# Small powered left hand for bench demonstration

**Who needs it and why**
- Clinics, university labs and prosthetics schools order one at a time. They want to show and try how a small electric prosthetic hand grips.
- It is a powered bench hand with four fingers and a thumb, a stand, and a push-button panel. It is not worn.

**What it must do**
- Make a full fist within 4 s, and bring thumb and index finger together pad to pad.
- Hold 0.1 kg in the closed hand, and pinch with 1 N.
- Move only while a button is held.
- Look like a hand outside, with soft skin and nails, yet let people watch the drive at work.

**Limits**
- Palm up to 65 mm wide and 20 mm thick, without thumb and wires; wrist to fingertip up to 165 mm.
- Hand, stand and panel together: 220 g.
- Supply: 4.5 V from the customer's bench unit, 0.7 A at most, even with every digit blocked.
- Wrist: two M3 threads 30 mm apart, to suit customers' test fixtures.

**Use**
- Dry, heated rooms.
- Visitors push the digits: 10 N on any fingertip, from any side, must break nothing. A digit may give way.
- 20,000 closings. Wear in a finger's drive can be taken up without undressing the finger.

**Business**
- 5 sets a year, each to order.
- Parts and outside work under €5,000 a set, with no tooling that needs hundreds of sets to pay back.
- We are a small precision workshop with machining, printing, sheet, rubber and electronics benches. Outside firms cast, forge, mould plastics, wind springs, plate, cut gears and erode.

# The design

**What the palm has to hold**

The worst finger load is 0.1 kg on the middle fingertip with the finger straight. The load sits 57.5 mm from the base joint, so it asks for 0.98 N × 57.5 mm = 56 N mm. The 10 N push is harder on the structure, because from the side no joint gives way.

A motor in each finger needs a right-angle gear at the joint and hides the drive under the skin, where nobody can watch it. I put the motors in the palm and pull cords. The palm gets a clear lid.

Six motions suggest six motors: five bends and the thumb's swing. A 6 mm planetary gearmotor, 25 mm long, carries 0.03 N m steadily and stalls at that torque on about 0.12 A. Six blocked motors would draw 0.73 A, over the limit, and would add two gearmotors, drivers and bearings to the cost. Four draw 0.49 A. So the index finger has its own motor, the other three fingers share one, and the thumb has two. The price is that when one of the three fingers is blocked, the other two stop with it.

On the bare supply each motor would stall at 4.5 V / 20 Ω = 0.225 A and load its gearhead with 0.06 N m, twice what it carries steadily. The two finger motors therefore run through current limiters (0.57 V across 4.7 Ω, 0.12 A), which leave a free-running motor nearly the full voltage. The thumb's two run from 2.5 V regulators.

The height adds up from the back: 2.5 mm of floor, a 1.2 mm circuit board, motor axes at 9.2 mm, and the lid's top at 15 mm. The lid screw's head brings it to 16.6 mm.

**From drum to fingertip**

A drum with a 1.8 mm core winds 0.3 mm braided cord at a radius of 1.05 mm, so 0.03 N m gives 29 N. The cord pulls a slider on two 1 mm rods across the palm. From there a second cord goes round a pulley and a post into the finger. I expect 21 N to be left for the index finger. The three fingers' slider is pulled by a doubled cord, which makes about 32 N at half the speed.

The cord passes the base joint at 2.7 mm and the middle joint at 2.0 mm when the finger is straight. The middle finger alone can thus get 32 × 2.7 = 86 N mm against the 56 needed. About 10.5 mm of cord closes both joints by 90 degrees. The fingertip joint stays fixed, which saves a hinge and a spring per finger.

To open the fingers I could run a second cord down the back, but it would need its own path and tension. A torsion spring on each hinge pin is simpler, and the cord then only ever pulls.

A finger folded by hand pushes loose cord into the palm. Each pulley therefore fills the room from ledge to lid, with gaps of 0.10 and 0.15 mm, too small for the cord to enter. A soft spring pushes each slider home and keeps the drum's cord taut. A magnet in the slider works Hall switches at both ends of its travel.

Over 20,000 closings a cord would saw into printed nylon, so inside the fingers it slides over 1.5 mm hardened steel pins. It ends in a hollow M3 screw in the tip. A key through a pinhole in the skin moves it 0.5 mm a turn, so wear is taken up with the skin on.

**A thumb that stays where it is put**

The thumb swings through 90 degrees about an axis along the palm. A motor straight on that axis would hold only 0.03 N m / 61 mm = 0.5 N at the pad. I use a 1.9 mm crank, a flat link and a 2.65 mm rocker instead. The crank turns 160 degrees and ends 6 and 14 degrees from the link's line. At full swing this multiplies the torque 4.4 times.

A linkage that nearly locks would break when a visitor pushes the thumb. A tolerance ring between rocker and hub slips at 0.12 N m, which is 2 N on the pad. The thumb then meets solid stops just beyond its travel and is pushed back by hand.

The thumb's bending cord runs through the hollow swing pivot in a nylon liner, so swinging does not change its length.

**Pieces for five sets a year**

The palm case is milled from 6061 aluminium. Printed nylon would be lighter and cheaper, but each finger hangs on two M1.6 screws 3.8 mm apart. A side push of 10 N at the tip puts about 110 N on the farther screw. Its 1.6 mm of thread shears over about π × 1.6 × 1.6 × 0.5 = 4 mm², or 28 MPa. That is easy for aluminium and too close for nylon. Pockets in its floor keep the wires' solder joints clear of the metal.

Finger links, knuckles and the thumb's stem have slots, spring pockets and forks in several directions. Moulding them would take about ten tools, so they are sintered from PA12 powder, and their pin holes are reamed. This serves the price limit most.

Drums, crank and pulley posts are turned from 303 stainless. Saddles and rail blocks are milled from nickel silver, which lets me solder the motor sleeves to their saddles. Each saddle of a drum carries an outer bearing, so the gearhead's shaft sees torque only. The skins are soft silicone, pressed in simple two-part moulds, and only 0.65 mm thick over the joints. Lid and stand are laser-cut acrylic.

I buy the gearmotors, rods, dowels, tolerance ring, the panel's buttons and chip, and the fastening screws, which are M1.6 and M3. The two wood screws for the bench and their key are bought too. They have pan heads, as countersunk ones would split the acrylic.

**Wires and buttons**

Four small driver boards stand on edge beside the motors, soldered to the board on the palm's floor. Eight thin wires leave at the middle of the wrist, held by clamps inside and a clip under the panel. Four black buttons choose a motor and two red ones close or open. With the buttons released, no motor has current.

**Putting it together**

1. Each finger is built aside and screwed to the case from outside. The posts are bonded in next.
2. The boards go in, then the drives and rails. Each drops onto spigots and is screwed through the back.
3. The thumb, its bracket and its swing drive go in as one group.
4. Cords are strung with the digits straight. Skins, nails, lid and stand follow, and the cord screws are set last.

For service, one screw frees the lid. A skin unbuttons over its nail and rolls off, and the finger's screws are then in reach.

**Against the brief**

- Palm: met, 57 mm wide (limit 65) and 16.6 mm thick over the lid screw (limit 20).
- Length: met, 147.5 mm from wrist pad to the middle finger's nail (limit 165).
- Mass: 207 g estimated against 220 g, 203 g for the pieces and 4 g for wires, cords and the boards' small parts. Two bench screws add 3 g. To be weighed.
- Supply: met at 4.5 V; four stalled motors take 0.49 A of the 0.7 A.
- Wrist threads: met, M3 at 30 mm.
- Moves only with a button held: met for the drives. There is no brake, and the gearheads can be turned backwards, so a firm grip eases when the buttons are released. That small movement is still open: the buyer has to be asked whether it is allowed, and if not, the drives need brakes.
- Skin, nails and visible drive: met.
- Fist in 4 s: to be tested. The three fingers need 90 / 39 = 2.3 s without load, and springs and skins slow them.
- 0.1 kg: to be tested. A straight finger has the torque, but near a full fist I expect springs and skins to use about three quarters of the pull. If too little is left, the springs must be softer or the skins thinner.
- Thumb and index finger pad to pad: met in the model. With 80 degrees of swing, 38 at each index joint and 26 at the thumb's, the pads' middles come within about 2 mm.
- 1 N pinch: to be tested. The index finger has 21 N × 2.9 mm / 28 mm = 2.2 N before spring and skin. The pinch comes at about 80 degrees of swing, where the swing drive gives only about 0.9 N across the bent thumb. But both digits then bend in nearly one plane, which holds the swing axis, so 1 N between the pads asks the swing drive for only about 0.1 N. The thumb's own bending gives 21 N × 3.7 mm / 45 mm = 1.7 N before spring and skin.
- 10 N push: to be tested, once the stand is thicker. From the side I get 24 MPa under the screw's head and 26 MPa in the base joint's eye, against about 48 MPa for the nylon. The thumb's stem and its two screws have yet to be worked out for this push. With its foot screwed down, the stand takes up to 10 N × 147.5 mm = 1475 N mm. Beside the wrist screws' holes that is 1475 / 45 = 33 MPa, against about 70 MPa for acrylic, which the laser's cuts and the hot bend may weaken. The edges of the holes see about twice the 33 MPa, which leaves almost nothing, so the stand must be made thicker before it is tested. Each nylon wrist screw is pulled with 1475 / (2 × 6) = 123 N, or 24 MPa.
- 20,000 closings: to be tested, the cords and the thumb's nylon liner above all.
- Taking up wear: met, 2.5 mm each way through the pinhole.
- €5,000: not costed. Four motors, printed links and the lack of hard tooling serve it, but parts and outside work must be priced before release.
- Dry, heated rooms: met; plain steel, as in the springs and gearmotors, needs damp to rust.

One more weak spot is the light stand. With 0.1 kg on a straight fingertip the hand is close to tipping, and a visitor's firm push topples it if the stand is loose. The foot therefore has two 4.5 mm holes for 4 × 16 wood screws, which go into the bench or into a board clamped to it. The middle fingertip is 115 mm from the foot's front edge and the screws are 16 mm from it, so 10 N pulls each screw with 10 × 115 / (2 × 16) = 36 N, which is little for a wood screw. The screws come in the box with an angled key that fits under the palm, and the instructions say to screw the stand down before visitors touch the hand.

design.py (build123d, millimetres) builds the pieces and their assembly, and ends with product, the parts list, where each made piece names the folder of its shop programs. Its other words: bodies: what moves as one, the first standing still; joins: how the copies of a body hold; joints: a tree, each at 0 in the pose drawn; stops: copies that meet at the end of a range; loops: pins that close a linkage; couples: gears, screws, belts and cables; springs: their two ends; cables: drawn only; order: each copy with the way it comes from, and how far; show: about six seconds of the product at work; beside: lies by the product; yearly: how many are made in a year; spec: the ratings, loads, sizes and flows of such a product; drives: what moves each axis; tools: tool points with their payload. Part 1 of 3:

FILE: design.py
"""A small cord-driven prosthetic hand on its bench stand, with the push-button board that works it.

In the hand's own frame x runs to the little finger, y to the fingertips and z out of the lid;
its origin is the middle of the wrist edge, on the back of the palm.
"""
import functools
import math

from build123d import *


# Stand
LEAN = 40  # of the hand, against the table
STAND_W, STAND_T, STAND_R = 50, 2.5, 1.5
STAND_FOOT, STAND_BEND = 62, 4
BENCH_HOLES, BENCH_CLEAR = [(-15, 46), (15, 46)], 4.5  # wood screws 4 x 16 hold the foot to the bench, so that a push can't topple the hand
WRIST_UP, WRIST_Z = 8, 7  # from the stand's corner to the back of the palm, and from there to the screws
WRIST_SCREWS, WRIST_THREAD, WRIST_PITCH, WRIST_CLEAR, WRIST_SCREW_L, WRIST_HEAD = (-15, 15), 3, 0.5, 3.4, 6, (5.5, 2)  # ISO 1207 M3

# Screws: ISO 1207 M1.6, slotted cheese head
THREAD, PITCH, CLEAR, HEAD_D, HEAD_H, HEAD_BORE = 1.6, 0.35, 1.8, 3, 1.1, 3.3
SET_SCREW_L, SHORT_SCREW_L, SADDLE_SCREW_L, CLAMP_SCREW_L, FIXING_SCREW_L = 2, 3, 4, 6, 8
HEAD_SEAT = 1.3  # of the screws that come through the back of the palm
SOCKET_AF, SOCKET_IN = 1.2, 0.7  # hidden screws and the stop block's have a T5 socket, which is drawn as a hexagon
SPIGOT_D, SPIGOT_L, SPIGOT_HOLE = 2.8, 1.1, 2.9  # round each screw from the back: it places its saddle or block in the palm board
LEAD_IN, BREAK = 0.3, 0.2  # chamfers that lead a piece in, and that break an edge
DRILL_POINT = 0.6  # the cone under a drilled hole, per mm of its radius
PLAY = 0.04  # of a running fit
BOND = 0.05  # of a glued seat
LOOSE = 0.2  # of a printed or moulded fit

# Palm case and lid
CASE_H, FLOOR = 15, 2.5
RIM = 1.1
WALL, KNUCKLE_WALL = 1.7, 2  # under the lid
LEDGE, LEDGE_Z, BOSS_D = 4.3, 8, 4.6  # up to just under the cords the knuckle wall is thicker, and holds the posts of cords and pulleys
CORNER_R, POCKET_R, REBATE_R, BLEND_R = 2.5, 2.6, 1.6, 20
RIGHT_SIDE = [(24, 0), (28, 14), (26, 57.5)]
LEFT_SIDE = [(-28.5, 63), (-29, 52), (-28, 14), (-24, 0)]
KNUCKLE_Y = 68  # under the middle finger
FACET_ENDS = (-27, -15, -2, 12, 24.5)  # each knuckle stands on a flat of its own
PAD_W, PAD_L, PAD_H = 44, 2, 13
WIRE_GAP_W, WIRE_GAP_Z = 7, 12.5
STEP_Y, STEP_Z = 50.7, 10  # the rim is lowered beside the thumb
SILL_Z = 5.4  # between the bracket's arms the wall stands so high, and stops a thumb that is pushed back
RELIEF_D, RELIEF_DEEP = 3.5, 1.4  # under the solder joints
LID_T, LID_GAP, LID_SCREW_L = 1, 0.2, 4
LID_POST = (-8, 31.6)
LID_POST_D, LID_POST_SPIGOT, LID_POST_SHORT, LID_POST_TAP = 3.6, 3, 0.1, 3.8
WINDOW_X = -17.3
LID_Z = CASE_H - LID_T

# Boards in the palm
BOARD_T, BOARD_GAP = 1.2, 0.3
DECK = FLOOR + BOARD_T
DRIVER_L, DRIVER_H, DRIVER_T = 20, 8, 0.8
TAB_X, TAB_W, TAB_L, TAB_HOLE = 8.5, 1, 1.1, 1.5
EDGE_NETS = ("VM", "GND", "VCC", "SEL", "FORTH", "BACK", "CLOSE", "OPEN")
EDGE_PADS = sorted((side * (2.6 + 1.4 * k) for side in (-1, 1) for k in range(4)), reverse=True)  # soldered to the palm board
MOTOR_PADS, MOTOR_PAD_Y, WIRE_HOLE = (8.6, 6.8), 6.6, 0.6
DRIVERS = {"index": (7.3, 28.5, -90), "fingers": (9.4, 36, -90), "thumb": (2.5, 11.9, 0), "swing": (-3.1, 25, -90)}  # x, y, turn
CLAMP_H, WIRE_D, MOTOR_WIRE_D, HARNESS_PITCH = 2.5, 0.6, 0.45, 0.8
WIRE_GROOVE = 0.5  # so deep that it squeezes the insulation
SIGNAL_CLAMP, SIGNAL_CLAMP_SIZE = (-11, 21.2), (16, 4)
SUPPLY_CLAMP, SUPPLY_CLAMP_SIZE = (17.4, 12.6), (8, 5.6)
SIGNAL_GROOVES, SUPPLY_GROOVES = (-6.4, -4.6, -2.8, 2.8, 4.6, 6.4), (-2.2, 2.2)
SIGNAL_PADS = [(-7.2, SIGNAL_CLAMP[1] + g) for g in SIGNAL_GROOVES]
SUPPLY_PADS = [(SUPPLY_CLAMP[0] + g, 7.8) for g in SUPPLY_GROOVES]

# Gearmotors: four alike, 6 mm, 4.5 V, with a 1.5 mm shaft
MOTOR_D, MOTOR_L, MOTOR_CAP_D, MOTOR_CAP_L, MOTOR_Z = 6, 25, 5.7, 1.2, 9.2
SHAFT_D, SHAFT_FLAT, SHAFT_L, SHAFT_FLAT_L, SHAFT_IN = 1.5, 0.55, 3.5, 2.9, 2.3
VOLTS, IDLE_AMPS, MOTOR_OHMS, RUNNING_OHMS = 4.5, 0.012, 20, 120  # a motor at stall and as it moves a digit
LIMIT_OHMS, LIMIT_VOLTS, THUMB_VOLTS = 4.7, 0.57, 2.5  # a current limiter's shunt and its drop, or a regulator: either holds a stalled motor to 0.3 W and its gearhead to its rating
MOTOR_RPM, GEAR_RATED, GEAR_PEAK = 18600, 0.03, 0.06  # N m at the gearhead
GEARING = 221  # a push on a digit turns such a gearhead backwards at about half its rating
SLEEVE_D, SLEEVE_L, NOSE_CHAMFER = 7.2, 16, 1
NOSE_L, RECESS_D, RECESS_W = 6.2, 6, 2.15  # the nose is the hub's bearing, and the set screw runs in its recess
COLLAR_D, COLLAR_L = 7.6, 1.8
DOT_D, DOT_PITCH, DOT_MIDDLE = 1.2, 2.3, -8.3  # their count numbers the motor
SADDLE_W, SADDLE_H, SADDLE_LOW, SADDLE_SCREWS = 5, 2.3, 1.8, (-12.2, 0.6)
SADDLE_Y, SADDLE_END = (COLLAR_L - SLEEVE_L, -2.2), 2.2
CHEEK_W, CHEEK_T, CHEEK_ABOVE = 3.8, 0.8, 2  # the drum's outer bearing
HUB_GAP, HUB_D, HUB_L = 0.2, 4.4, 2.7
HUB_BORE, HUB_BORE_L, HUB_SCREW_Y, HUB_TAP = 1.55, 3.6, -4.6, 2.4
DRUM_NECK, DRUM_NECK_L, DRUM_CORE, DRUM_GROOVE, DRUM_FLANGE_D, DRUM_FLANGE_T = 3, 1.1, 1.8, 1.2, 3.6, 0.4
DRUM_EYE, DRUM_EYE_Y, DRUM_STUB, DRUM_PLAY = 0.5, 3.75, 2, 0.1
HUB_END, DRUM_Y = HUB_GAP - NOSE_L, HUB_GAP + HUB_L + DRUM_GROOVE / 2
CHEEK_Y = DRUM_Y + DRUM_GROOVE / 2 + DRUM_FLANGE_T + DRUM_PLAY
DRUM_END, AXIS_UP = CHEEK_Y + CHEEK_T, MOTOR_Z - DECK

# Cords, rails, pulleys and posts
CORD_D, CORD_WAY = 0.3, 1  # braided polyethylene that breaks at 200 N
LINER_D, LINER_BORE, LINER_OUT, LINER_BEND, LINER_IN = 0.8, 0.5, 0.1, 2.5, 6
BLOCK_L, SPRING_BLOCK_L, BLOCK_W = 5.3, 5.7, 4
BLOCK_H = 5.2  # the thumb's cord passes over it on its way down to the swing axis
SPRING_BLOCK_H = 5.6  # it leaves 0.8 of metal over the spring's pocket
BLOCK_SCREW, BLOCK_TAP, BLOCK_NOTCH = 3.1, 2.15, (1, 1.5)  # the notch clears a Hall switch
ROD_D, ROD_Y, ROD_Z = 1, 1.1, 3.9
ROD_IN, ROD_HOLE_L = 1.5, 1.6
SLIDER_L, SLIDER_W, SLIDER_TOP = 3.6, 2.4, 5.6
SLIDER_BOTTOM, SLIDER_GROOVE = 1.6, 1.1
BOLLARD_D, BOLLARD_TOP, BOLLARD_HEAD_D, BOLLARD_HEAD_T = 2, 7.9, 3.2, 0.4
BOLLARD_EYE, FALL_UNDER = 0.8, 0.7  # the cords' eyes are spliced through it, so that a slack one stays on; a doubled cord turns below it
MAGNET_D, MAGNET_T = 1.5, 1  # south pole down
HOME_WIRE, HOME_D, HOME_COILS, HOME_PRELOAD = 0.1, 1.6, 36, 7  # a soft spring on one rod pushes each slider home, with nearly 20 times its weight, and keeps the drum's cord taut
HOME_POCKET_W, HOME_POCKET_L = 1.75, 4.8  # where it goes at the end of the stroke; a chamfer leads its coils in
THUMB_X = -22
RAILS = {"index": (-15, 55.5, 0, 19, 1.3), "fingers": (-5.4, 59.7, 0, 15.4, 0.6), "thumb": (THUMB_X, 27, -90, 9, 0.6)}  # x, y, turn, length, slider's place
FALLS = {"index": 1, "fingers": 2, "thumb": 1}  # of the cord from drum to slider: two double the pull for three fingers
PULLEYS = {"index": (-23.1, 57.6), "fingers": (-13.2, 61.8)}
PULLEY_D = 4.6
PULLEY_ROOT, PULLEY_BORE, PULLEY_COVE, PULLEY_PLAY = 3.7, 2.8, 2, 0.05
PULLEY_Z, PULLEY_UNDER_LID = LEDGE_Z + 2 * PULLEY_PLAY, 3 * PULLEY_PLAY  # a pulley fills the room from ledge to lid: a slack cord can't leave it, and slides back into its cove
PULLEY_SINK_D, PULLEY_SINK = 3.7, 1.6  # washer and screw lie in its top
WASHER_D, WASHER_BORE, WASHER_T = 3.5, 1.7, 0.3  # ISO 7092 M1.6
POST_D, POST_SINK, POST_SEAT, POST_SHORT, POST_TAP = 3.4, 0.5, 3, 0.2, 3.3  # its collar is let into the ledge
CORD_POST_D, CORD_POST_H, CORD_POST_IN, CORD_POST_SEAT = 2.5, 14, 3.7, 2.53

# Thumb swing
THUMB_Y, THUMB_SPREAD = 37.6, 55
SWING = 90
BRACKET_X, BRACKET_Y = (-28.4, -13.6), (33, 47.7)
BRACKET_GAP_Y, BRACKET_BACK, BRACKET_ARM_X = (35.5, 44.9), -18.2, -27.8
BRACKET_SCREW, BRACKET_SCREW_L, BRACKET_FIT = (-15.8, 40.4), 12, 0.05
BARREL_D, BARREL_L, BARREL_FLAT, BARREL_PLAY = 7.2, 9, 2.2, 0.2
PIVOT_D, PIVOT_BORE, PIVOT_IN, BUSH_D = 3, 1.2, 1.3, 4.5
BARREL_BORE_L, BARREL_WINDOW, BARREL_WINDOW_D = 3, (2.5, 4.9), 1.5
STEM_SCREW_Y, STEM_SCREW_Z, STEM_SCREW_TILT = 39.7, (-1.95, 1.95), 15  # from scoops under the stem the screws rise to the upper half of its root, which a push on the pad pulls at
STEM_GRIP, STEM_SCOOP_D, STEM_TAP, STEM_WAY = 5.5, 3.2, 3.1, 1.2
STEM_T, STEM_EDGES, STEM_CHAMFER, STEM_CORNER_R = 7, (-4.8, 2.4), 0.5, 1.5
CRANK_R, CRANK_END, CRANK_EYE = 1.9, 10, 1.4  # the crank stops CRANK_END degrees short of level
CRANK_NECK_D, CRANK_NECK_L = 3.6, 1
CRANK_TAP = 2.4
ROCKER_R = CRANK_R * math.cos(math.radians(CRANK_END)) / math.sin(math.radians(SWING / 2))
ROCKER_T, ROCKER_BOSS, ROCKER_EYE = 1.9, 2.3, 1.5
# A tolerance ring couples the rocker's shaft to the barrel. It slips at 2 N on the thumb's pad, four times what the drive gives in mid-stroke, and so spares the
# linkage, which locks near its dead centres. A thumb that has slipped is pushed back by hand.
RING_D, RING_GRIP, RING_SLIP = 3.5, 0.03, 0.12  # N m; its waves are drawn as a plain sleeve
LINK_T, LINK_BEND, LINK_EYE, LINK_HOLE, LINK_PLAY = 1, 0.8, 1.9, 2.5, 0.05
LINK_BACK, LINK_BELLY = 0.5, 2.6  # the bar's edges above and below the line of its eyes
LINK_TAB_X, LINK_NECK_W, LINK_NECK_L, LINK_TAB_W, LINK_TAB_L = 16.4, 2.4, 1.4, 4, 3.6
LINK_FLANGE_D, LINK_FLANGE_T = 3.4, 0.3  # of the bush in each eye
STOP_AT, STOP_W, STOP_L, STOP_H, STOP_R = (-6.6, 43.6), 8, 9.8, 7.7, 2
STOP_SCREW = -2.8
STOP_SCREW_L, STOP_UNDER = 10, 2
BUFFER_L, BUFFER_T = 2.6, 1  # Shore A 80, let into the block under the tab
SCREW_SHORT = 0.2  # the long screws end so far inside the floor
BRACKET_SEAT, STOP_SEAT = BRACKET_SCREW_L + SCREW_SHORT, STOP_SCREW_L + SCREW_SHORT - DECK
BARREL_Y = BRACKET_GAP_Y[0] + BARREL_PLAY
ARM_SLOTS = [(BRACKET_Y[0], BARREL_Y), (BARREL_Y + BARREL_L, BRACKET_Y[1])]  # in the wall, on either side of the sill
PIVOT_SEAT = BRACKET_GAP_Y[0] - BRACKET_Y[0] - BRACKET_FIT
PIVOT_L = PIVOT_SEAT + BARREL_PLAY / 2 + PIVOT_IN
BUSH_L = BRACKET_Y[1] - BRACKET_FIT - BRACKET_GAP_Y[1]
LINK_SHOULDER = LINK_T + 2 * LINK_PLAY
LEVER_Y = BRACKET_Y[1] + BARREL_PLAY + ROCKER_T  # the faces of rocker and crank
ROCKER_SHAFT_L = LEVER_Y - ROCKER_T - (BARREL_Y + BARREL_L - BARREL_BORE_L)  # it stops on the floor of the barrel's bore
MOTORS = {  # x and y of the sleeve's nose, turn, dots
    "index": (13.3, RAILS["index"][1] - DRUM_Y, 0, 1),
    "fingers": (20.8, RAILS["fingers"][1] - DRUM_Y, 0, 2),
    "thumb": (-17.6, 6.7, 90, 3),
    "swing": (1.4, 45, 0, 4),
}
CRANK_L = LEVER_Y - MOTORS["swing"][1] - HUB_GAP

# Digits
FINGER_Z = CASE_H / 2
FINGERS = {"index": (-21.8, 3.5), "middle": (-8.4, 0), "ring": (5.2, -4), "little": (18.7, -12)}  # x, fan
COVER_L = {"index": 63.5, "middle": 73, "ring": 65.5, "little": 55.5, "thumb": 62}
NAIL_OUT = {"index": 3.5, "middle": 1.5, "ring": 3, "little": 2.5, "thumb": 2}
LINK_L = {"index": 20, "middle": 23, "ring": 20, "little": 17}
SPLAY = {"index": -7, "middle": -2, "ring": 3, "little": 10}  # each finger is rolled about its length, so that neighbours part as they bend
COVER_GAP, THUMB_COVER_AT = 3, 19.6
BASE_AT, THUMB_JOINT_AT = 11.5, 29
FINGER_BEND, THUMB_BEND = 90, 60
FOOT_W, FOOT_T, FOOT_L, FOOT_R = 8.5, 10, 2.8, 1
PEG_D, PEG_L, PEG_AT, PEG_HOLE = 2, 1.8, (2.6, -3.2), 2.1
KNUCKLE_SCREW_SPAN, KNUCKLE_SCREW_Z = 3.8, 1  # two screws go through each knuckle into the wall, where their tips show beside the post
KNUCKLE_SCREW_TILT, KNUCKLE_SCREW_L, KNUCKLE_GRIP, KNUCKLE_TAP = 23, 6, 4, 3  # with the cover off, a driver reaches them over the straight finger
KNUCKLE_SPOT_D, KNUCKLE_SPOT = 1.8, 0.4  # a spot face under the foot gives each slanted thread a square start
NECK_D, NECK_L = 9.6, 1.5  # the bead at a cover's root lies in it, behind the core's shoulder
CORE_D, CORE_TIP_R, CORE_TIP_IN, CORE_STRAIGHT = 11, 4, 3.5, 11
EYE_R, EYE_GAP, FORK_W, TONGUE_W, SPRING_SLOT = 3, 0.3, 6.7, 6.2, 3.4
PIN_D, PIN_L, PIN_SEAT, PIN_BORE = 2.5, 10, 2.4, 2.6  # seat and bore are reamed
CORD_UP = 3  # the cord enters a finger so far in front of its axis
CORD_PIN_D, CORD_PIN_SEAT, CORD_PIN_ROOM, LOBE_R, SLOT_FLOOR = 1.5, 1.55, 2.1, 1.75, 0.8
STEM_PIN, STEM_FOLD = (22.5, 3.3), 70  # the stem's fork leaves room for so much bend
# Each cord ends in a knot in a hollow screw, which runs in a nut in its digit's tip. A key turns it through a pinhole in the cover, and sets the cord 0.5 mm a turn.
CORD_SCREW_D, CORD_SCREW_PITCH, CORD_SCREW_L, CORD_SCREW_BORE = 3, 0.5, 8, 0.5
CORD_SCREW_Z, CORD_SCREW_TRAVEL = 0.5, 2.5  # in front of the axis, and each way from its middle place
NUT_AF, NUT_H, NUT_IN = 5.5, 2.4, 12  # ISO 4032 M3, and its seat inside the core's end
KEY_AF, KEY_IN, KNOT_D, KNOT_IN, PINHOLE, CREST_AHEAD = 1.5, 1.8, 1.55, 5, 0.6, 3
SPRING_TURNS, SPRING_PITCH, SPRING_LEG, SPRING_SEAT_L, SPRING_SEAT_H = 7, 0.4, 6, 6.5, 1.5
# The cord's lever at a base joint is 1.7 times that at a middle joint, like the levers of a load on the pad, so that a pinch keeps its pose.
CORD_PINS = {"base": (4.2, 3.75), "middle": (2.6, 2.8)}  # ahead of the hinge pin and in front of it; the thumb has a base joint
CORD_PIN_L, LOBE_W = {"base": 4, "middle": 6}, {"base": 4.4, "middle": TONGUE_W}
SPRINGS = {"base": (0.35, 3.6, 60), "middle": (0.3, 3.1, 70)}  # wire, coil, degrees of preload
THIN_WALL, THIN_FROM, THIN_RAMP = 0.65, 3, 1.5  # over its joints a cover is a thin, loose skin
STRETCH = 0.3  # the cover, of Shore A 10, is so much narrower than the core
SKIN_SHAFT = [(0, 13.4, 13), (9, 14, 13.2), (23, 14.6, 13.5)]  # from the root: place, width, thickness
SKIN_TIP = [  # from the tip: place, width, back, front
    (22, 14.2, -6.5, 6.7), (16, 13.9, -6.3, 6.8), (11, 13.6, -6.1, 6.6), (7, 13.1, -5.9, 5.6), (4, 12.1, -5.8, 4.1),
    (2, 10.4, -5.6, 2.4), (0.8, 7.8, -5.1, 0.7), (0.2, 4.4, -4.1, -0.9), (0, 1.6, -3.1, -2),
]
CREASES = (0.36, 0.4, 0.66)  # along the cover, as parts of its length
CREASE_R, CREASE_DEEP, CREASE_SWEEP = 3, 0.15, 10
NAIL_W, NAIL_L, NAIL_T, NAIL_R, NAIL_Z, NAIL_ROOT_R, NAIL_EDGE_R = 10, 15, 1, 6, -0.5, 4, 4.5
NAIL_PEG_D, NAIL_PEG_AT, NAIL_PEG_END = 3, 3.5, -2.2  # the peg keeps the cover on; to come off, it is unbuttoned over the nail
CORD_Z = FINGER_Z + CORD_UP

# Button board
PANEL_W, PANEL_L, PANEL_T, PANEL_AT, PANEL_TURN = 67.5, 70, 1.6, (-130.5, -30.5), -1
LEG_L = 3.5  # of buttons and socket, below the board's top
BLACK_BUTTONS = {job: (25.5, 10.3 + 18 * k) for k, job in enumerate(("swing", "index", "fingers", "thumb"))}
RED_BUTTONS = {job: (9.7, 19.7 + 36 * k) for k, job in enumerate(("close", "open"))}
BUTTON_D, BUTTON_ROOT_D, BUTTON_H, BUTTON_R, BUTTON_TRAVEL, SKIRT_D, SKIRT_Z = 8.5, 8.9, 14, 0.5, 0.8, 11.5, (1.5, 7)
SWITCH_D, SWITCH_H, SWITCH_LEGS, SWITCH_LEG_D, SWITCH_HOLE = 9.5, 5, 5, 0.8, 1.1
EAR_W, EAR_H, EAR_X = 2, 7.8, (4.75, 6)
CHIP_AT, CHIP_PITCH, CHIP_ROWS, CHIP_PINS, CHIP_HOLE = (43.2, 37), 2.54, 7.62, 8, 0.8  # DIP-16
CHIP_SIZE, SOCKET_SIZE, CHIP_LIFT, CHIP_LEG, CHIP_SHOULDER = (19.2, 6.4, 3.3), (20.4, 10, 4.2), 0.5, (0.5, 0.25), 1.3
CHIP_NOTCH, CHIP_LEG_IN, SOCKET_DEEP, SOCKET_GRIP = (0.8, 0.6), 2.7, 3.2, 0.04
SOCKET_MOUTH = (1.9, 1.6, 0.6)  # round each contact, with ribs between
RESISTOR_SPAN, RESISTOR_HOLE = 7.62, 0.8
PULL_DOWNS = [(17.5, y) for y in (13.4, 24.1, 49.7, 60.3)]
OUTPUT_PINS, OUTPUT_ROW = (10, 12, 15, 2, 4, 6), 10.5  # a resistor lies in line with each output
LABEL_X, LABEL_W, LABEL_T = 59.6, 8.4, 0.3
HARNESS_PADS = [(LABEL_X, 21 + CHIP_PITCH * k) for k in range(8)]
CLIP_X, CLIP_SIZE = 65, (4, 28, 1.5)  # holds the harness under the board
LEAD_HOLES, LEAD_D, LEAD_HOLE = [(8, 64), (7, 6.6)], 1.4, 2
LEAD_CLIP_X, LEAD_PAD_X, LEAD_CLIP_SIZE, LEAD_GROOVE = 3.8, 7, (6, 3, 1.8), 1.2  # each lead passes through the board and a clip to its pad


def sin(degrees):
    return math.sin(math.radians(degrees))


def cos(degrees):
    return math.cos(math.radians(degrees))


def knuckle_line(x):
    """The y of the case's knuckle edge at x."""
    y, middle = KNUCKLE_Y, FINGERS["middle"][0]
    for (_, fan), x0, x1 in zip(FINGERS.values(), FACET_ENDS, FACET_ENDS[1:]):
        y += (min(max(x, x0), x1) - min(max(middle, x0), x1)) * sin(fan) / cos(fan)
    return y


def spot(place, x=0, y=0, z=0):
    return (place * Pos(x, y, z)).position


def plan(place, x=0, y=0):
    return tuple(spot(place, x, y))[:2]


OUTLINE = [*RIGHT_SIDE, *[(x, knuckle_line(x)) for x in reversed(FACET_ENDS)], *LEFT_SIDE]
HAND = Rot(LEAN, 0, 0) * Pos(0, STAND_T + PAD_L, WRIST_UP)
PANEL = Pos(*PANEL_AT, LEG_L - PANEL_T) * Rot(0, 0, PANEL_TURN)
FACET = {f: Pos(x, knuckle_line(x), FINGER_Z) * Rot(0, 0, fan) for f, (x, fan) in FINGERS.items()}
SEAT = {f: FACET[f] * Rot(0, SPLAY[f], 0) for f in FINGERS}
SEAT["thumb"] = Pos(THUMB_X, THUMB_Y, MOTOR_Z) * Rot(0, 0, THUMB_SPREAD) * Rot(0, 90, 0)
COVER_AT = {**{f: COVER_GAP for f in FINGERS}, "thumb": THUMB_COVER_AT}
TIP_AT = {**{f: BASE_AT + LINK_L[f] for f in FINGERS}, "thumb": THUMB_JOINT_AT}
TIP_JOINT = {**{f: "middle" for f in FINGERS}, "thumb": "base"}
NAIL_AT = {d: COVER_AT[d] + COVER_L[d] + NAIL_OUT[d] - NAIL_L + NAIL_PEG_AT for d in SEAT}
CORE_END = {d: COVER_AT[d] + COVER_L[d] - CORE_TIP_IN - TIP_AT[d] for d in SEAT}  # from the last pin
CORD_SCREW_IN = NUT_IN - (NUT_H + CORD_SCREW_L) / 2  # from the core's end to its head
CORD_SCREW_ROOM = CORD_SCREW_IN + CORD_SCREW_L + CORD_SCREW_TRAVEL + CORD_SCREW_PITCH
NUT = {d: Pos(0, CORE_END[d] - NUT_IN, CORD_SCREW_Z) * Rot(-90, 0, 90) for d in SEAT}  # with a corner to the front
DRIVE = {m: Pos(x, y, MOTOR_Z) * Rot(0, 0, turn) for m, (x, y, turn, _) in MOTORS.items()}
RAIL = {r: Pos(x, y, DECK) * Rot(0, 0, turn) for r, (x, y, turn, _, _) in RAILS.items()}
BLOCKS = {r: (RAIL[r], RAIL[r] * Pos(RAILS[r][3], 0, 0) * Rot(0, 0, 180)) for r in RAILS}
SLIDER = {r: RAIL[r] * Pos(RAILS[r][4] + SLIDER_L / 2, 0, 0) for r in RAILS}
DRIVER = {m: Pos(x, y, DECK) * Rot(0, 0, turn) * Rot(90, 0, 0) for m, (x, y, turn) in DRIVERS.items()}
CORD_POSTS = {f: plan(FACET[f], CORD_UP * sin(SPLAY[f]) - (CORD_POST_D + CORD_D) / 2, -CORD_POST_IN) for f in FINGERS}
KNUCKLE_SLANT = Pos(0, 0, KNUCKLE_SCREW_Z) * Rot(KNUCKLE_SCREW_TILT - 90, 0, 0)  # on the knuckle's foot, with z toward the screws' heads
KNUCKLE_SCREWS = [KNUCKLE_SLANT * Pos(side * KNUCKLE_SCREW_SPAN / 2, 0, 0) for side in (-1, 1)]
STEM_SCREWS = [Pos(-BARREL_FLAT, STEM_SCREW_Y - BARREL_Y, z) * Rot(0, 0, STEM_SCREW_TILT) * Rot(0, -90, 0) for z in STEM_SCREW_Z]  # on the barrel's flat, likewise
BARREL = Pos(THUMB_X, BARREL_Y, MOTOR_Z)
HOME_L = {r: length - place - SLIDER_L + HOME_POCKET_L for r, (_, _, _, length, place) in RAILS.items()}
ROD_L = {r: round(ROD_IN + RAILS[r][3] + SPRING_BLOCK_L, 1) for r in RAILS}
STOP_SCREW_AT = (STOP_AT[0], STOP_AT[1] + STOP_SCREW)
DECK_SCREWS = [SIGNAL_CLAMP, SUPPLY_CLAMP, STOP_SCREW_AT]
UNDER_SADDLES = [plan(DRIVE[m], 0, y) for m in MOTORS for y in SADDLE_SCREWS]
UNDER_BLOCKS = [*[plan(block, -BLOCK_SCREW) for r in RAILS for block in BLOCKS[r]], (STOP_AT[0], STOP_AT[1] + STOP_UNDER)]
UNDER_SCREWS = UNDER_SADDLES + UNDER_BLOCKS
TAB_HOLES = [tuple(spot(DRIVER[m], x, 0, DRIVER_T / 2))[:2] for m in DRIVERS for x in (-TAB_X, TAB_X)]
BOARD_HOLES = [([LID_POST], LID_POST_D + BOARD_GAP), (UNDER_SCREWS, SPIGOT_HOLE), (DECK_SCREWS, CLEAR), (TAB_HOLES, TAB_HOLE)]
ROCKER = Pos(THUMB_X, LEVER_Y - ROCKER_T, MOTOR_Z)
CRANK_ARM = (-CRANK_R * cos(CRANK_END), CRANK_R * sin(CRANK_END))  # x, z
ROCKER_ARM = (-ROCKER_R * sin(SWING / 2), ROCKER_R * cos(SWING / 2))  # x, z
ROCKER_PIN = spot(ROCKER, ROCKER_ARM[0], ROCKER_T, ROCKER_ARM[1])
CRANK_PIN = spot(DRIVE["swing"], CRANK_ARM[0], HUB_GAP + CRANK_L, CRANK_ARM[1])
LINK_END = (CRANK_PIN.X - ROCKER_PIN.X, CRANK_PIN.Z - ROCKER_PIN.Z)
LINK_TAB_Z = DECK + STOP_H - ROCKER_PIN.Z  # the tab's underside
LINK_BEND_Z = LINK_TAB_Z - LINK_BEND  # where the tab's bend begins
CORD_PIN_R = (CORD_PIN_D + CORD_D) / 2
LINER_L = KNUCKLE_WALL + LINER_OUT
PULLEY_H = LID_Z - PULLEY_UNDER_LID - PULLEY_Z
PULLEY_TOP = PULLEY_Z + PULLEY_H - PULLEY_SINK + PULLEY_PLAY  # of its post
EYE_Z = CORD_Z - DECK  # of a bollard
CLIP_Y = (HARNESS_PADS[0][1] + HARNESS_PADS[-1][1]) / 2
LINER_WAY = [(THUMB_X, BRACKET_Y[0] - LINER_OUT, MOTOR_Z), (THUMB_X, THUMB_Y + STEM_WAY / sin(THUMB_SPREAD), MOTOR_Z), tuple(spot(SEAT["thumb"], 0, LINER_IN, STEM_WAY))]
LINER_REACH = LINER_BEND * sin(THUMB_SPREAD / 2) / cos(THUMB_SPREAD / 2)  # from the knee to either end of its bend
STAND_LIP = WRIST_UP + PAD_H
SPRING_SIDE = SPRING_TURNS * SPRING_PITCH / 2
SWITCH_PINS = [(x * SWITCH_LEGS / 2, y * SWITCH_LEGS / 2) for x in (-1, 1) for y in (-1, 1)]
CHIP_PLACES = [(CHIP_PITCH * (k - (CHIP_PINS - 1) / 2), side * CHIP_ROWS / 2) for k in range(CHIP_PINS) for side in (-1, 1)]
OUTPUT_RESISTORS = [(CHIP_AT[0] + CHIP_PITCH * (abs(pin - CHIP_PINS - 0.5) - CHIP_PINS / 2), CHIP_AT[1] + math.copysign(OUTPUT_ROW, CHIP_PINS - pin)) for pin in OUTPUT_PINS]
UP = (Align.CENTER, Align.CENTER, Align.MIN)
DOWN = (Align.CENTER, Align.CENTER, Align.MAX)
ALONG_Y = (-90, 0, 0)  # turns +z to +y
ALONG_X = (0, 90, 0)  # turns +z to +x
UNDER = Rot(180, 0, 0)  # turns +z to -z


def profile(*points):
    with BuildSketch() as sketch:
        Polygon(*points, align=None)
    return sketch.sketch


def upright(*points):
    """A half section (radius, z), to be revolved about z."""
    return Plane.XZ * profile(*points)


def mouths(piece, axis):
    """The edges of the holes in a piece's two end faces."""
    faces = piece.faces().sort_by(axis)
    return [edge for face in (faces[0], faces[-1]) for hole in face.inner_wires() for edge in hole.edges()]


def lever(boss, eye, to):
    """Two circles and the tangents between them."""
    lean = math.degrees(math.acos((boss - eye) / math.hypot(*to)))
    a, b = (math.degrees(math.atan2(to[1], to[0])) + side * lean for side in (-1, 1))
    with BuildSketch() as sketch:
        Polygon((boss * cos(a), boss * sin(a)), (to[0] + eye * cos(a), to[1] + eye * sin(a)), (to[0] + eye * cos(b), to[1] + eye * sin(b)), (boss * cos(b), boss * sin(b)), align=None)
        Circle(boss)
        with Locations(to):
            Circle(eye)
    return sketch.sketch


def palm_outline(inset=0, knuckle_inset=0, radius=CORNER_R):
    """The palm's outline, drawn in by inset, and by knuckle_inset along the knuckles."""
    edges, corners = [], []
    for k, (a, b) in enumerate(zip(OUTLINE, OUTLINE[1:] + OUTLINE[:1])):
        way = (Vector(b) - Vector(a)).normalized()
        depth = knuckle_inset if len(RIGHT_SIDE) <= k < len(RIGHT_SIDE) + len(FINGERS) else inset
        edges.append((Vector(a) + Vector(-way.Y, way.X) * depth, way))
    for (p, u), (q, v) in zip(edges[-1:] + edges, edges):
        corners.append((p + u * ((q - p).cross(v).Z / u.cross(v).Z), u.get_angle(v)))
    with BuildSketch() as sketch:
        Polygon(*[corner for corner, _ in corners], align=None)
        for corner, turn in corners:
            fillet(sketch.vertices().sort_by_distance(corner)[0], radius if turn > 13 else BLEND_R)
    return sketch.sketch


@functools.cache
def palm_floor():
    """What the ledge leaves of the floor: it takes in both pulleys' bosses, and ends at the last post, short of the fingers' drive."""
    (x0, y0), (x1, y1), r = *PULLEYS.values(), BOSS_D / 2
    face = [(x, knuckle_line(x) - LEDGE) for x in (2 * FACET_ENDS[0], *FACET_ENDS[1:-1], CORD_POSTS["little"][0])]
    with BuildSketch() as sketch:
        add(palm_outline(WALL, KNUCKLE_WALL, POCKET_R))
        Polygon(*face, (face[-1][0], KNUCKLE_Y), (face[0][0], KNUCKLE_Y), align=None, mode=Mode.SUBTRACT)
        with Locations((x0 + r, y0 - r)):
            RectangleRounded(3 * BOSS_D, 3 * BOSS_D, r, align=(Align.MAX, Align.MIN), mode=Mode.SUBTRACT)
        with Locations((x1, y1 + r)):
            SlotCenterToCenter(BOSS_D, BOSS_D, 90, mode=Mode.SUBTRACT)
        offset(amount=-REBATE_R)
        offset(amount=REBATE_R)
    return sketch.sketch


def thumb_notch(x, y0, y1):
    return profile((2 * THUMB_X, y0), (x, y0), (x, y1), (2 * THUMB_X, y1))


# Palm


def make_stand():
    outer = STAND_BEND + STAND_T
    start = outer * sin(45 - LEAN / 2) / cos(45 - LEAN / 2)
    lip = Plane(origin=(0, 0, 0), x_dir=(1, 0, 0), z_dir=(0, cos(LEAN), sin(LEAN)))
    with BuildPart() as stand:
        with BuildSketch(Plane.YZ):
            with BuildLine():
                middle = STAND_T / 2
                top = (middle * cos(LEAN) - STAND_LIP * sin(LEAN), middle * sin(LEAN) + STAND_LIP * cos(LEAN))
                FilletPolyline((STAND_FOOT, middle), (start * middle / outer, middle), top, radius=STAND_BEND + middle)
            trace(line_width=STAND_T)
        extrude(amount=STAND_W / 2, both=True)
        fillet(stand.edges().filter_by(Axis((0, 0, 0), lip.z_dir)).group_by(Axis.Z)[-1], STAND_R)
        with Locations(lip), Locations(*[(x, -WRIST_UP - WRIST_Z) for x in WRIST_SCREWS]):
            Cylinder(WRIST_CLEAR / 2, 2 * STAND_T, mode=Mode.SUBTRACT)
        with Locations(*BENCH_HOLES):
            Cylinder(BENCH_CLEAR / 2, 3 * STAND_T, mode=Mode.SUBTRACT)
    return stand.part


def make_palm_case():
    with BuildPart() as case:
        extrude(palm_outline(), CASE_H)
        with Locations((0, -PAD_L / 2, 0)):
            Box(PAD_W, PAD_L, PAD_H, align=UP)
        extrude(Pos(0, 0, LEDGE_Z) * palm_outline(WALL, KNUCKLE_WALL, POCKET_R), CASE_H, mode=Mode.SUBTRACT)
        extrude(Pos(0, 0, FLOOR) * palm_floor(), LEDGE_Z - FLOOR, mode=Mode.SUBTRACT)
        extrude(Pos(0, 0, LID_Z) * palm_outline(RIM, RIM, REBATE_R), LID_T, mode=Mode.SUBTRACT)
        extrude(Pos(0, 0, SILL_Z) * thumb_notch(THUMB_X, *BRACKET_Y), CASE_H, mode=Mode.SUBTRACT)
        for slot in ARM_SLOTS:
            extrude(Pos(0, 0, FLOOR) * thumb_notch(THUMB_X, *slot), CASE_H, mode=Mode.SUBTRACT)
        extrude(Pos(0, 0, STEP_Z) * thumb_notch(THUMB_X, BRACKET_Y[1], STEP_Y), CASE_H, mode=Mode.SUBTRACT)
        with Locations((0, 0, WIRE_GAP_Z)):
            Box(WIRE_GAP_W, 2 * (PAD_L + WALL), CASE_H, align=UP, mode=Mode.SUBTRACT)
        with Locations(*[(x, y, FLOOR) for x, y in SIGNAL_PADS + SUPPLY_PADS]):
            Hole(RELIEF_D / 2, RELIEF_DEEP)
        for places, d in (([LID_POST], LID_POST_SPIGOT), (CORD_POSTS.values(), CORD_POST_SEAT), (PULLEYS.values(), POST_SEAT), ([*DECK_SCREWS, BRACKET_SCREW], THREAD)):
            with Locations(*[(x, y, LEDGE_Z) for x, y in places]):
                Hole(d / 2, LEDGE_Z)
        with Locations(*[(x, y, LEDGE_Z) for x, y in PULLEYS.values()]):
            Hole(RELIEF_D / 2, POST_SINK)
        with Locations(*[Pos(*at) * UNDER for at in UNDER_SCREWS]):
            CounterBoreHole(CLEAR / 2, HEAD_BORE / 2, HEAD_SEAT, FLOOR)
        for (x, z), d in (((0, CORD_UP), LINER_D + BOND), (PEG_AT, PEG_HOLE)):
            with Locations(*[SEAT[f] * Pos(x, 0, z) for f in FINGERS]):
                Cylinder(d / 2, 2 * (LEDGE + LEAD_IN), rotation=ALONG_Y, mode=Mode.SUBTRACT)
        with Locations(*[SEAT[f] * screw for f in FINGERS for screw in KNUCKLE_SCREWS]):
            Cylinder(KNUCKLE_SPOT_D / 2, 2 * KNUCKLE_SPOT, mode=Mode.SUBTRACT)
            Cylinder(THREAD / 2, 2 * KNUCKLE_TAP, mode=Mode.SUBTRACT)
        with Locations(*[(x, 0, WRIST_Z) for x in WRIST_SCREWS]):
            Cylinder(WRIST_THREAD / 2, 2 * PAD_L, rotation=ALONG_Y, mode=Mode.SUBTRACT)
    return case.part


def make_lid():
    with BuildPart() as lid:
        with BuildSketch():
            add(palm_outline(RIM + LID_GAP, RIM + LID_GAP, REBATE_R))
            add(thumb_notch(WINDOW_X, BRACKET_GAP_Y[0] - BARREL_PLAY, BRACKET_Y[1]), mode=Mode.SUBTRACT)
            with Locations(LID_POST):
                Circle(CLEAR / 2, mode=Mode.SUBTRACT)
        extrude(amount=LID_T)
    return lid.part


def palm_board_outline():
    with BuildSketch() as sketch:
        add(palm_floor())
        offset(amount=-BOARD_GAP)
        add(thumb_notch(BRACKET_X[1] + BOARD_GAP, BRACKET_Y[0] - BOARD_GAP, BRACKET_Y[1] + BOARD_GAP), mode=Mode.SUBTRACT)
        fillet(sketch.vertices().filter_by(lambda v: abs(v.X - BRACKET_X[1] - BOARD_GAP) < 1e-6), 2 * BOARD_GAP)
        with Locations(*CORD_POSTS.values()):
            Circle(CORD_POST_D / 2 + BOARD_GAP, mode=Mode.SUBTRACT)
        with Locations((CORD_POSTS["little"][0], MOTORS["fingers"][1] + DRUM_END)):
            Rectangle(PAD_W, PAD_W, align=Align.MIN, mode=Mode.SUBTRACT)  # it ends with the last saddle
    return sketch.sketch


def make_palm_board():
    with BuildPart() as board:
        extrude(palm_board_outline(), BOARD_T)
        for places, d in (*BOARD_HOLES, (SIGNAL_PADS + SUPPLY_PADS, WIRE_HOLE)):
            with Locations(*places):
                Hole(d / 2)
    return board.part


def driver_outline():
    with BuildSketch() as sketch:
        Rectangle(DRIVER_L, DRIVER_H, align=(Align.CENTER, Align.MIN))
        with Locations((-TAB_X, 0), (TAB_X, 0)):
            Rectangle(TAB_W, TAB_L, align=(Align.CENTER, Align.MAX))
    return sketch.sketch


def make_driver_board():
    with BuildPart() as board:
        extrude(driver_outline(), DRIVER_T)
        with Locations(*[(x, MOTOR_PAD_Y) for x in MOTOR_PADS]):
            Hole(WIRE_HOLE / 2)
    return board.part


def wire_clamp(size, grooves, screwed=True, wire=WIRE_D, deep=WIRE_GROOVE):
    with BuildPart() as clamp:
        Box(*size, align=UP)
        fillet(clamp.edges().filter_by(Axis.Z), 2 * LEAD_IN)
        if screwed:
            Hole(CLEAR / 2)
        with Locations(*[(x, 0, 0) for x in grooves]):
            Box(wire + LOOSE, size[1], deep, align=UP, mode=Mode.SUBTRACT)
    return clamp.part


def make_signal_clamp():
    return wire_clamp((*SIGNAL_CLAMP_SIZE, CLAMP_H), SIGNAL_GROOVES)


def make_supply_clamp():
    return wire_clamp((*SUPPLY_CLAMP_SIZE, CLAMP_H), SUPPLY_GROOVES)


def make_lid_post():
    r, spigot = LID_POST_D / 2, (LID_POST_SPIGOT - BOND) / 2
    with BuildPart() as post:
        revolve(upright((0, LID_POST_SHORT), (spigot - LEAD_IN, LID_POST_SHORT), (spigot, LID_POST_SHORT + LEAD_IN), (spigot, FLOOR), (r, FLOOR), (r, LID_Z - LEAD_IN), (r - LEAD_IN, LID_Z), (0, LID_Z)))
        with Locations((0, 0, LID_Z)):
            Hole(THREAD / 2, LID_POST_TAP)
    return post.part


def make_pulley_post():
    shank, journal, shoulder = (POST_SEAT - BOND) / 2, (PULLEY_BORE - PLAY) / 2, PULLEY_Z - PULLEY_PLAY
    collar = LEDGE_Z - POST_SINK
    with BuildPart() as post:
        revolve(upright(
            (0, POST_SHORT), (shank - LEAD_IN, POST_SHORT), (shank, POST_SHORT + LEAD_IN), (shank, collar), (POST_D / 2, collar), (POST_D / 2, shoulder),
            (journal, shoulder), (journal, PULLEY_TOP - BREAK / 2), (journal - BREAK / 2, PULLEY_TOP), (0, PULLEY_TOP)))
        with Locations((0, 0, PULLEY_TOP)):
            Hole(THREAD / 2, POST_TAP)
    return post.part


def make_liner():
    with BuildPart() as liner:
        Cylinder(LINER_D / 2, LINER_L, rotation=ALONG_Y, align=UP)
        Cylinder(LINER_BORE / 2, LINER_L, rotation=ALONG_Y, align=UP, mode=Mode.SUBTRACT)
    return liner.part


def make_thumb_liner():
    with BuildPart() as liner:
        with BuildLine():
            FilletPolyline(*LINER_WAY, radius=LINER_BEND)
        with BuildSketch(Plane(origin=LINER_WAY[0], z_dir=(0, 1, 0))):
            Circle(LINER_D / 2)
            Circle(LINER_BORE / 2, mode=Mode.SUBTRACT)
        sweep()
    return liner.part


def make_pulley():
    with BuildPart() as pulley:
        Cylinder(PULLEY_D / 2, PULLEY_H, align=UP)
        with BuildSketch(Plane.XZ), Locations((PULLEY_ROOT / 2 + PULLEY_COVE, CORD_Z - PULLEY_Z)):
            Circle(PULLEY_COVE)
        revolve(mode=Mode.SUBTRACT)
        with Locations((0, 0, PULLEY_H)):
            CounterBoreHole(PULLEY_BORE / 2, PULLEY_SINK_D / 2, PULLEY_SINK)
        chamfer(mouths(pulley, Axis.Z), BREAK / 2)
    return pulley.part


# Drives: the origin is the sleeve's nose, and +y points along the shaft


def dots(count):
    return [DOT_MIDDLE + DOT_PITCH * (k - (count - 1) / 2) for k in range(count)]


def make_sleeve(count):
    r, bore, collar = SLEEVE_D / 2, (MOTOR_D + BOND) / 2, COLLAR_L - SLEEVE_L
    with BuildPart() as sleeve:
        revolve(profile(
            (HUB_D / 2, 0), (HUB_D / 2, -NOSE_L), (bore, -NOSE_L), (bore, LEAD_IN - SLEEVE_L), (bore + LEAD_IN, -SLEEVE_L),
            (COLLAR_D / 2, -SLEEVE_L), (COLLAR_D / 2, collar), (r, collar), (r, -NOSE_CHAMFER), (r - NOSE_CHAMFER, 0)), Axis.Y)
        with Locations((0, HUB_SCREW_Y, 0)):
            Cylinder(RECESS_D / 2, RECESS_W, rotation=ALONG_Y, mode=Mode.SUBTRACT)
            Cylinder(CLEAR / 2, SLEEVE_D, rotation=ALONG_X, align=UP, mode=Mode.SUBTRACT)  # the set screw goes in through it
        with Locations(*[(0, y, 0) for y in dots(count)]):
            Cylinder(DOT_D / 2, SLEEVE_D, align=UP, mode=Mode.SUBTRACT)
    return sleeve.part


def spigot(depth):
    """A pilot under a foot, and the thread that goes through it to z = depth."""
    with BuildPart() as pilot:
        Cylinder(SPIGOT_D / 2, SPIGOT_L, align=DOWN)
        chamfer(pilot.edges().sort_by(Axis.Z)[0], BREAK)
    with BuildPart() as tapped:
        with Locations((0, 0, -SPIGOT_L)):
            Cylinder(THREAD / 2, SPIGOT_L + depth, align=UP)
    return pilot.part, tapped.part


def saddle_outline(end):
    """The foot; past the sleeve's nose it narrows to the cheek."""
    half = [(SADDLE_W / 2, SADDLE_Y[0]), (SADDLE_W / 2, SADDLE_END), *[(CHEEK_W / 2, end)] * (end > SADDLE_END)]
    return profile(*half, *[(-x, y) for x, y in reversed(half)])


def make_swing_saddle(end=SADDLE_END):
    pilot, tapped = spigot(SADDLE_H)
    with BuildPart() as saddle:
        extrude(saddle_outline(end), SADDLE_H)
        with Locations((0, SADDLE_Y[1], SADDLE_LOW)):
            Box(SADDLE_W, SLEEVE_L, SADDLE_H, align=(Align.CENTER, Align.MIN, Align.MIN), mode=Mode.SUBTRACT)
        with Locations((0, 0, AXIS_UP)):
            Cylinder((SLEEVE_D + BOND) / 2, SLEEVE_L, rotation=ALONG_Y, align=DOWN, mode=Mode.SUBTRACT)
        with Locations(*[(0, y) for y in SADDLE_SCREWS]):
            add(pilot)
            add(tapped, mode=Mode.SUBTRACT)
    return saddle.part


def make_saddle():
    with BuildPart() as saddle:
        add(make_swing_saddle(DRUM_END))
        with BuildSketch():
            add(saddle_outline(DRUM_END))
            with Locations((0, CHEEK_Y)):
                Rectangle(SADDLE_W, CHEEK_T, align=(Align.CENTER, Align.MIN), mode=Mode.INTERSECT)
        extrude(amount=AXIS_UP + CHEEK_ABOVE)
        with Locations((0, CHEEK_Y, AXIS_UP)):
            Cylinder(DRUM_STUB / 2, CHEEK_T, rotation=ALONG_Y, align=UP, mode=Mode.SUBTRACT)
    return saddle.part


def make_gearmotor():
    r, cap, rear = MOTOR_D / 2, MOTOR_CAP_D / 2, -NOSE_L - MOTOR_L
    with BuildPart() as motor:
        revolve(profile(
            (0, rear), (cap - BREAK, rear), (cap, rear + BREAK), (cap, rear + MOTOR_CAP_L), (r, rear + MOTOR_CAP_L), (r, -NOSE_L - BREAK), (r - BREAK, -NOSE_L),
            (SHAFT_D / 2, -NOSE_L), (SHAFT_D / 2, -NOSE_L - SHAFT_IN), (0, -NOSE_L - SHAFT_IN)), Axis.Y)
    return motor.part


def make_gearmotor_shaft():
    with BuildPart() as shaft:
        with Locations((0, SHAFT_L - NOSE_L, 0)):
            Cylinder((SHAFT_D - PLAY / 2) / 2, SHAFT_L + SHAFT_IN, rotation=ALONG_Y, align=DOWN)
            with Locations((SHAFT_FLAT, 0, 0)):
                Box(SHAFT_D, SHAFT_FLAT_L, SHAFT_D, align=(Align.MIN, Align.MAX, Align.CENTER), mode=Mode.SUBTRACT)
    return shaft.part


def hub(end):
    """What drum and crank share: a journal that runs in the sleeve's nose, bored for the shaft and tapped for a set screw."""
    r, bore = (HUB_D - PLAY) / 2, HUB_BORE / 2
    with BuildPart() as journal:
        revolve(profile((bore + BREAK, HUB_END), (r, HUB_END), (r, end), (0, end), (0, HUB_END + HUB_BORE_L), (bore, HUB_END + HUB_BORE_L), (bore, HUB_END + BREAK)), Axis.Y)
        with Locations((r - HUB_TAP, HUB_SCREW_Y, 0)):
            Cylinder(THREAD / 2, HUB_D, rotation=ALONG_X, align=UP, mode=Mode.SUBTRACT)
    return journal.part

def make_drum():
    r, neck, core, flange, stub = (HUB_D - PLAY) / 2, DRUM_NECK / 2, DRUM_CORE / 2, DRUM_FLANGE_D / 2, (DRUM_STUB - PLAY) / 2
    collar, near, far, back = HUB_GAP + DRUM_NECK_L, DRUM_Y - DRUM_GROOVE / 2, DRUM_Y + DRUM_GROOVE / 2, CHEEK_Y - DRUM_PLAY
    with BuildPart() as drum:
        add(hub(HUB_GAP))
        revolve(profile(
            (0, HUB_GAP), (neck, HUB_GAP), (neck, collar), (r, collar), (r, near), (core, near), (core, far), (flange, far), (flange, back),
            (stub, back), (stub, DRUM_END - BREAK / 2), (stub - BREAK / 2, DRUM_END), (0, DRUM_END)), Axis.Y)
        with Locations((0, DRUM_EYE_Y, 0)):
            Cylinder(DRUM_EYE / 2, HUB_D, mode=Mode.SUBTRACT)  # the cord is tied through it
    return drum.part


def make_crank():
    with BuildPart() as crank:
        add(hub(HUB_GAP + CRANK_NECK_L))
        with BuildSketch(), Locations(((CRANK_NECK_D + CRANK_NECK_L) / 2, HUB_GAP + CRANK_NECK_L / 2)):
            Circle(CRANK_NECK_L / 2)
        revolve(axis=Axis.Y, mode=Mode.SUBTRACT)
        extrude(Plane.XZ.offset(-HUB_GAP - CRANK_NECK_L) * lever(HUB_D / 2, CRANK_EYE, CRANK_ARM), CRANK_L - CRANK_NECK_L, dir=(0, 1, 0))
        with Locations((CRANK_ARM[0], HUB_GAP + CRANK_L, CRANK_ARM[1])):
            Cylinder(THREAD / 2, CRANK_TAP, rotation=ALONG_Y, align=DOWN, mode=Mode.SUBTRACT)
    return crank.part


def make_rail_block(length=BLOCK_L, height=BLOCK_H, rod_holes=ROD_HOLE_L):
    corner, (pilot, tapped) = (Align.MAX, Align.CENTER, Align.MIN), spigot(BLOCK_TAP)
    with BuildPart() as block:
        Box(length, BLOCK_W, height, align=corner)
        Box(BLOCK_NOTCH[0], BLOCK_W, BLOCK_NOTCH[1], align=corner, mode=Mode.SUBTRACT)
        with Locations((0, -ROD_Y, ROD_Z), (0, ROD_Y, ROD_Z)):
            Cylinder((ROD_D + BOND) / 2, rod_holes, rotation=ALONG_X, align=DOWN, mode=Mode.SUBTRACT)
        with Locations((-BLOCK_SCREW, 0, 0)):
            add(pilot)
            add(tapped, mode=Mode.SUBTRACT)
    return block.part


def make_spring_block():
    with BuildPart() as block:
        add(make_rail_block(SPRING_BLOCK_L, SPRING_BLOCK_H, SPRING_BLOCK_L))
        with BuildSketch(Plane.YZ), Locations((-ROD_Y - BLOCK_W / 2, ROD_Z)):
            SlotCenterToCenter(BLOCK_W, HOME_POCKET_W)
        extrude(amount=-HOME_POCKET_L, mode=Mode.SUBTRACT)
        chamfer(block.edges(Select.LAST).group_by(Axis.X)[-1].filter_by(lambda e: abs(e.center().Z - ROD_Z) < HOME_POCKET_W / 2 + PLAY), BREAK)
    return block.part


def make_slider_spring(rail):
    with BuildPart() as spring:
        Cylinder(HOME_D / 2, HOME_L[rail], align=UP)
        Hole(HOME_D / 2 - HOME_WIRE)
    return spring.part


def make_slider():
    neck, head, under, seat = BOLLARD_D / 2, BOLLARD_HEAD_D / 2, BOLLARD_TOP - BOLLARD_HEAD_T, (MAGNET_D + BOND) / 2
    with BuildPart() as slider:
        with Locations((0, 0, SLIDER_BOTTOM)):
            Box(SLIDER_L, SLIDER_W, SLIDER_TOP - SLIDER_BOTTOM, align=UP)
        revolve(upright((0, SLIDER_TOP), (neck, SLIDER_TOP), (neck, under), (head, under), (head, BOLLARD_TOP), (0, BOLLARD_TOP)))
        Box(SLIDER_L, SLIDER_W, BOLLARD_TOP, align=UP, mode=Mode.INTERSECT)
        with Locations((0, 0, EYE_Z)):
            Cylinder(BOLLARD_EYE / 2, SLIDER_W, rotation=ALONG_Y, mode=Mode.SUBTRACT)
        revolve(Pos(0, 0, SLIDER_BOTTOM) * upright((0, 0), (seat, 0), (seat, MAGNET_T), (0, MAGNET_T + seat * DRILL_POINT)), mode=Mode.SUBTRACT)
        with Locations((0, -ROD_Y, ROD_Z), (0, ROD_Y, ROD_Z)):
            Box(SLIDER_L, SLIDER_GROOVE, SLIDER_GROOVE, mode=Mode.SUBTRACT)
    return slider.part


# Thumb swing


def make_thumb_bracket():
    (x0, x1), y0, y1 = BRACKET_X, BRACKET_Y[0] + BRACKET_FIT, BRACKET_Y[1] - BRACKET_FIT
    with BuildPart() as bracket:
        extrude(Pos(0, 0, FLOOR) * profile((x0, y0), (x1, y0), (x1, y1), (BRACKET_ARM_X, y1), (BRACKET_ARM_X, BRACKET_GAP_Y[1]),
                                           (BRACKET_BACK, BRACKET_GAP_Y[1]), (BRACKET_BACK, BRACKET_GAP_Y[0]), (x0, BRACKET_GAP_Y[0])), LID_Z - FLOOR)
        fillet(bracket.edges().filter_by(Axis.Y).group_by(Axis.Z)[-1].filter_by(lambda e: abs(e.center().X - BRACKET_ARM_X) < 1e-6), LID_Z - MOTOR_Z)
        for y, d in ((y0, PIVOT_D), (y1, BUSH_D)):
            with Locations((THUMB_X, y, MOTOR_Z)):
                Cylinder(d / 2, BARREL_L, rotation=ALONG_Y, mode=Mode.SUBTRACT)
        chamfer(mouths(bracket, Axis.Y), LEAD_IN)
        with Locations((*BRACKET_SCREW, LID_Z)):
            CounterBoreHole(CLEAR / 2, HEAD_BORE / 2, LID_Z - BRACKET_SEAT)
    return bracket.part


def make_thumb_barrel():
    with BuildPart() as barrel:
        Cylinder(BARREL_D / 2, BARREL_L, rotation=ALONG_Y, align=UP)
        with Locations((-BARREL_FLAT, 0, 0)):
            Box(BARREL_D, BARREL_L, BARREL_D, align=(Align.MAX, Align.MIN, Align.CENTER), mode=Mode.SUBTRACT)
        for y, d, depth in ((0, PIVOT_D, PIVOT_IN), (0, CORD_WAY, BARREL_WINDOW[0]), (BARREL_L - BARREL_BORE_L, RING_D, BARREL_BORE_L)):
            with Locations((0, y, 0)):
                Cylinder(d / 2, depth, rotation=ALONG_Y, align=UP, mode=Mode.SUBTRACT)
        chamfer(mouths(barrel, Axis.Y), BREAK)
        with BuildSketch(Plane.YZ.offset(CORD_WAY / 2)), Locations((sum(BARREL_WINDOW) / 2, 0)):
            SlotCenterToCenter(BARREL_WINDOW[1] - BARREL_WINDOW[0], BARREL_WINDOW_D)
        extrude(amount=-BARREL_D, mode=Mode.SUBTRACT)
        with Locations(*STEM_SCREWS):
            Cylinder(THREAD / 2, 2 * STEM_TAP, mode=Mode.SUBTRACT)
    return barrel.part


def make_tolerance_ring():
    with BuildPart() as ring:
        Cylinder((RING_D + RING_GRIP) / 2, BARREL_BORE_L, align=UP)
        Hole((PIVOT_D - PLAY - RING_GRIP) / 2)
    return ring.part


def make_pivot_tube():
    with BuildPart() as tube:
        Cylinder((PIVOT_D - PLAY) / 2, PIVOT_L, align=UP)
        chamfer(tube.edges().sort_by(Axis.Z)[-1], BREAK)
        Hole(PIVOT_BORE / 2)
    return tube.part


def make_thumb_bush():
    with BuildPart() as bush:
        Cylinder((BUSH_D - BOND) / 2, BUSH_L, align=UP)
        chamfer(bush.edges().sort_by(Axis.Z)[-1], LEAD_IN)
        Hole(PIVOT_D / 2)
        chamfer(mouths(bush, Axis.Z), BREAK)
    return bush.part


def make_rocker():
    r = (PIVOT_D - PLAY) / 2
    with BuildPart() as rocker:
        extrude(Plane.XZ * lever(ROCKER_BOSS, ROCKER_EYE, ROCKER_ARM), ROCKER_T, dir=(0, 1, 0))
        revolve(profile((0, 0), (0, -ROCKER_SHAFT_L), (r - LEAD_IN, -ROCKER_SHAFT_L), (r, LEAD_IN - ROCKER_SHAFT_L), (r, 0)), Axis.Y)
        with Locations((ROCKER_ARM[0], 0, ROCKER_ARM[1])):
            Cylinder(THREAD / 2, ROCKER_T, rotation=ALONG_Y, align=UP, mode=Mode.SUBTRACT)
    return rocker.part


def link_bar():
    x, z = LINK_END
    under_tab = z * LINK_TAB_X / x
    with BuildSketch() as sketch:
        Polygon((0, LINK_BACK), (0, -LINK_EYE + LINK_BACK), (LINK_TAB_X, under_tab - LINK_BELLY), (x, z - LINK_EYE + LINK_BACK), (x, z + LINK_BACK), align=None)
        with Locations((LINK_TAB_X, LINK_BEND_Z)):
            Rectangle(LINK_NECK_W, LINK_T, align=(Align.CENTER, Align.MAX))
        with Locations((0, 0), LINK_END):
            Circle(LINK_EYE)
            Circle(LINK_HOLE / 2, mode=Mode.SUBTRACT)
    return sketch.sketch


def make_link():
    with BuildPart() as link:
        extrude(Plane.XZ * link_bar(), LINK_T, dir=(0, 1, 0))
        with BuildSketch(Plane.XY.offset(LINK_BEND_Z)), Locations((LINK_TAB_X, LINK_T / 2)):
            Rectangle(LINK_NECK_W, LINK_T)
        revolve(axis=Axis((0, -LINK_BEND, LINK_BEND_Z), (1, 0, 0)), revolution_arc=90)
        with BuildSketch(Plane.XY.offset(LINK_TAB_Z)):
            with Locations((LINK_TAB_X, -(LINK_BEND + LINK_NECK_L) / 2)):
                Rectangle(LINK_NECK_W, LINK_NECK_L - LINK_BEND)
            with Locations((LINK_TAB_X, -(LINK_NECK_L + LINK_TAB_L) / 2)):
                RectangleRounded(LINK_TAB_W, LINK_TAB_L - LINK_NECK_L, LEAD_IN)
        extrude(amount=LINK_T)
    return link.part


def make_link_bush():
    with BuildPart() as bush:
        Cylinder((LINK_HOLE - PLAY) / 2, LINK_SHOULDER, align=UP)
        with Locations((0, 0, LINK_SHOULDER)):
            Cylinder(LINK_FLANGE_D / 2, LINK_FLANGE_T, align=UP)
        Hole(WASHER_BORE / 2)
    return bush.part


def stop_outline():
    with BuildSketch() as sketch:
        Rectangle(STOP_W, STOP_L)
        fillet(sketch.vertices().group_by(Axis.Y)[-1], STOP_R)
    return sketch.sketch
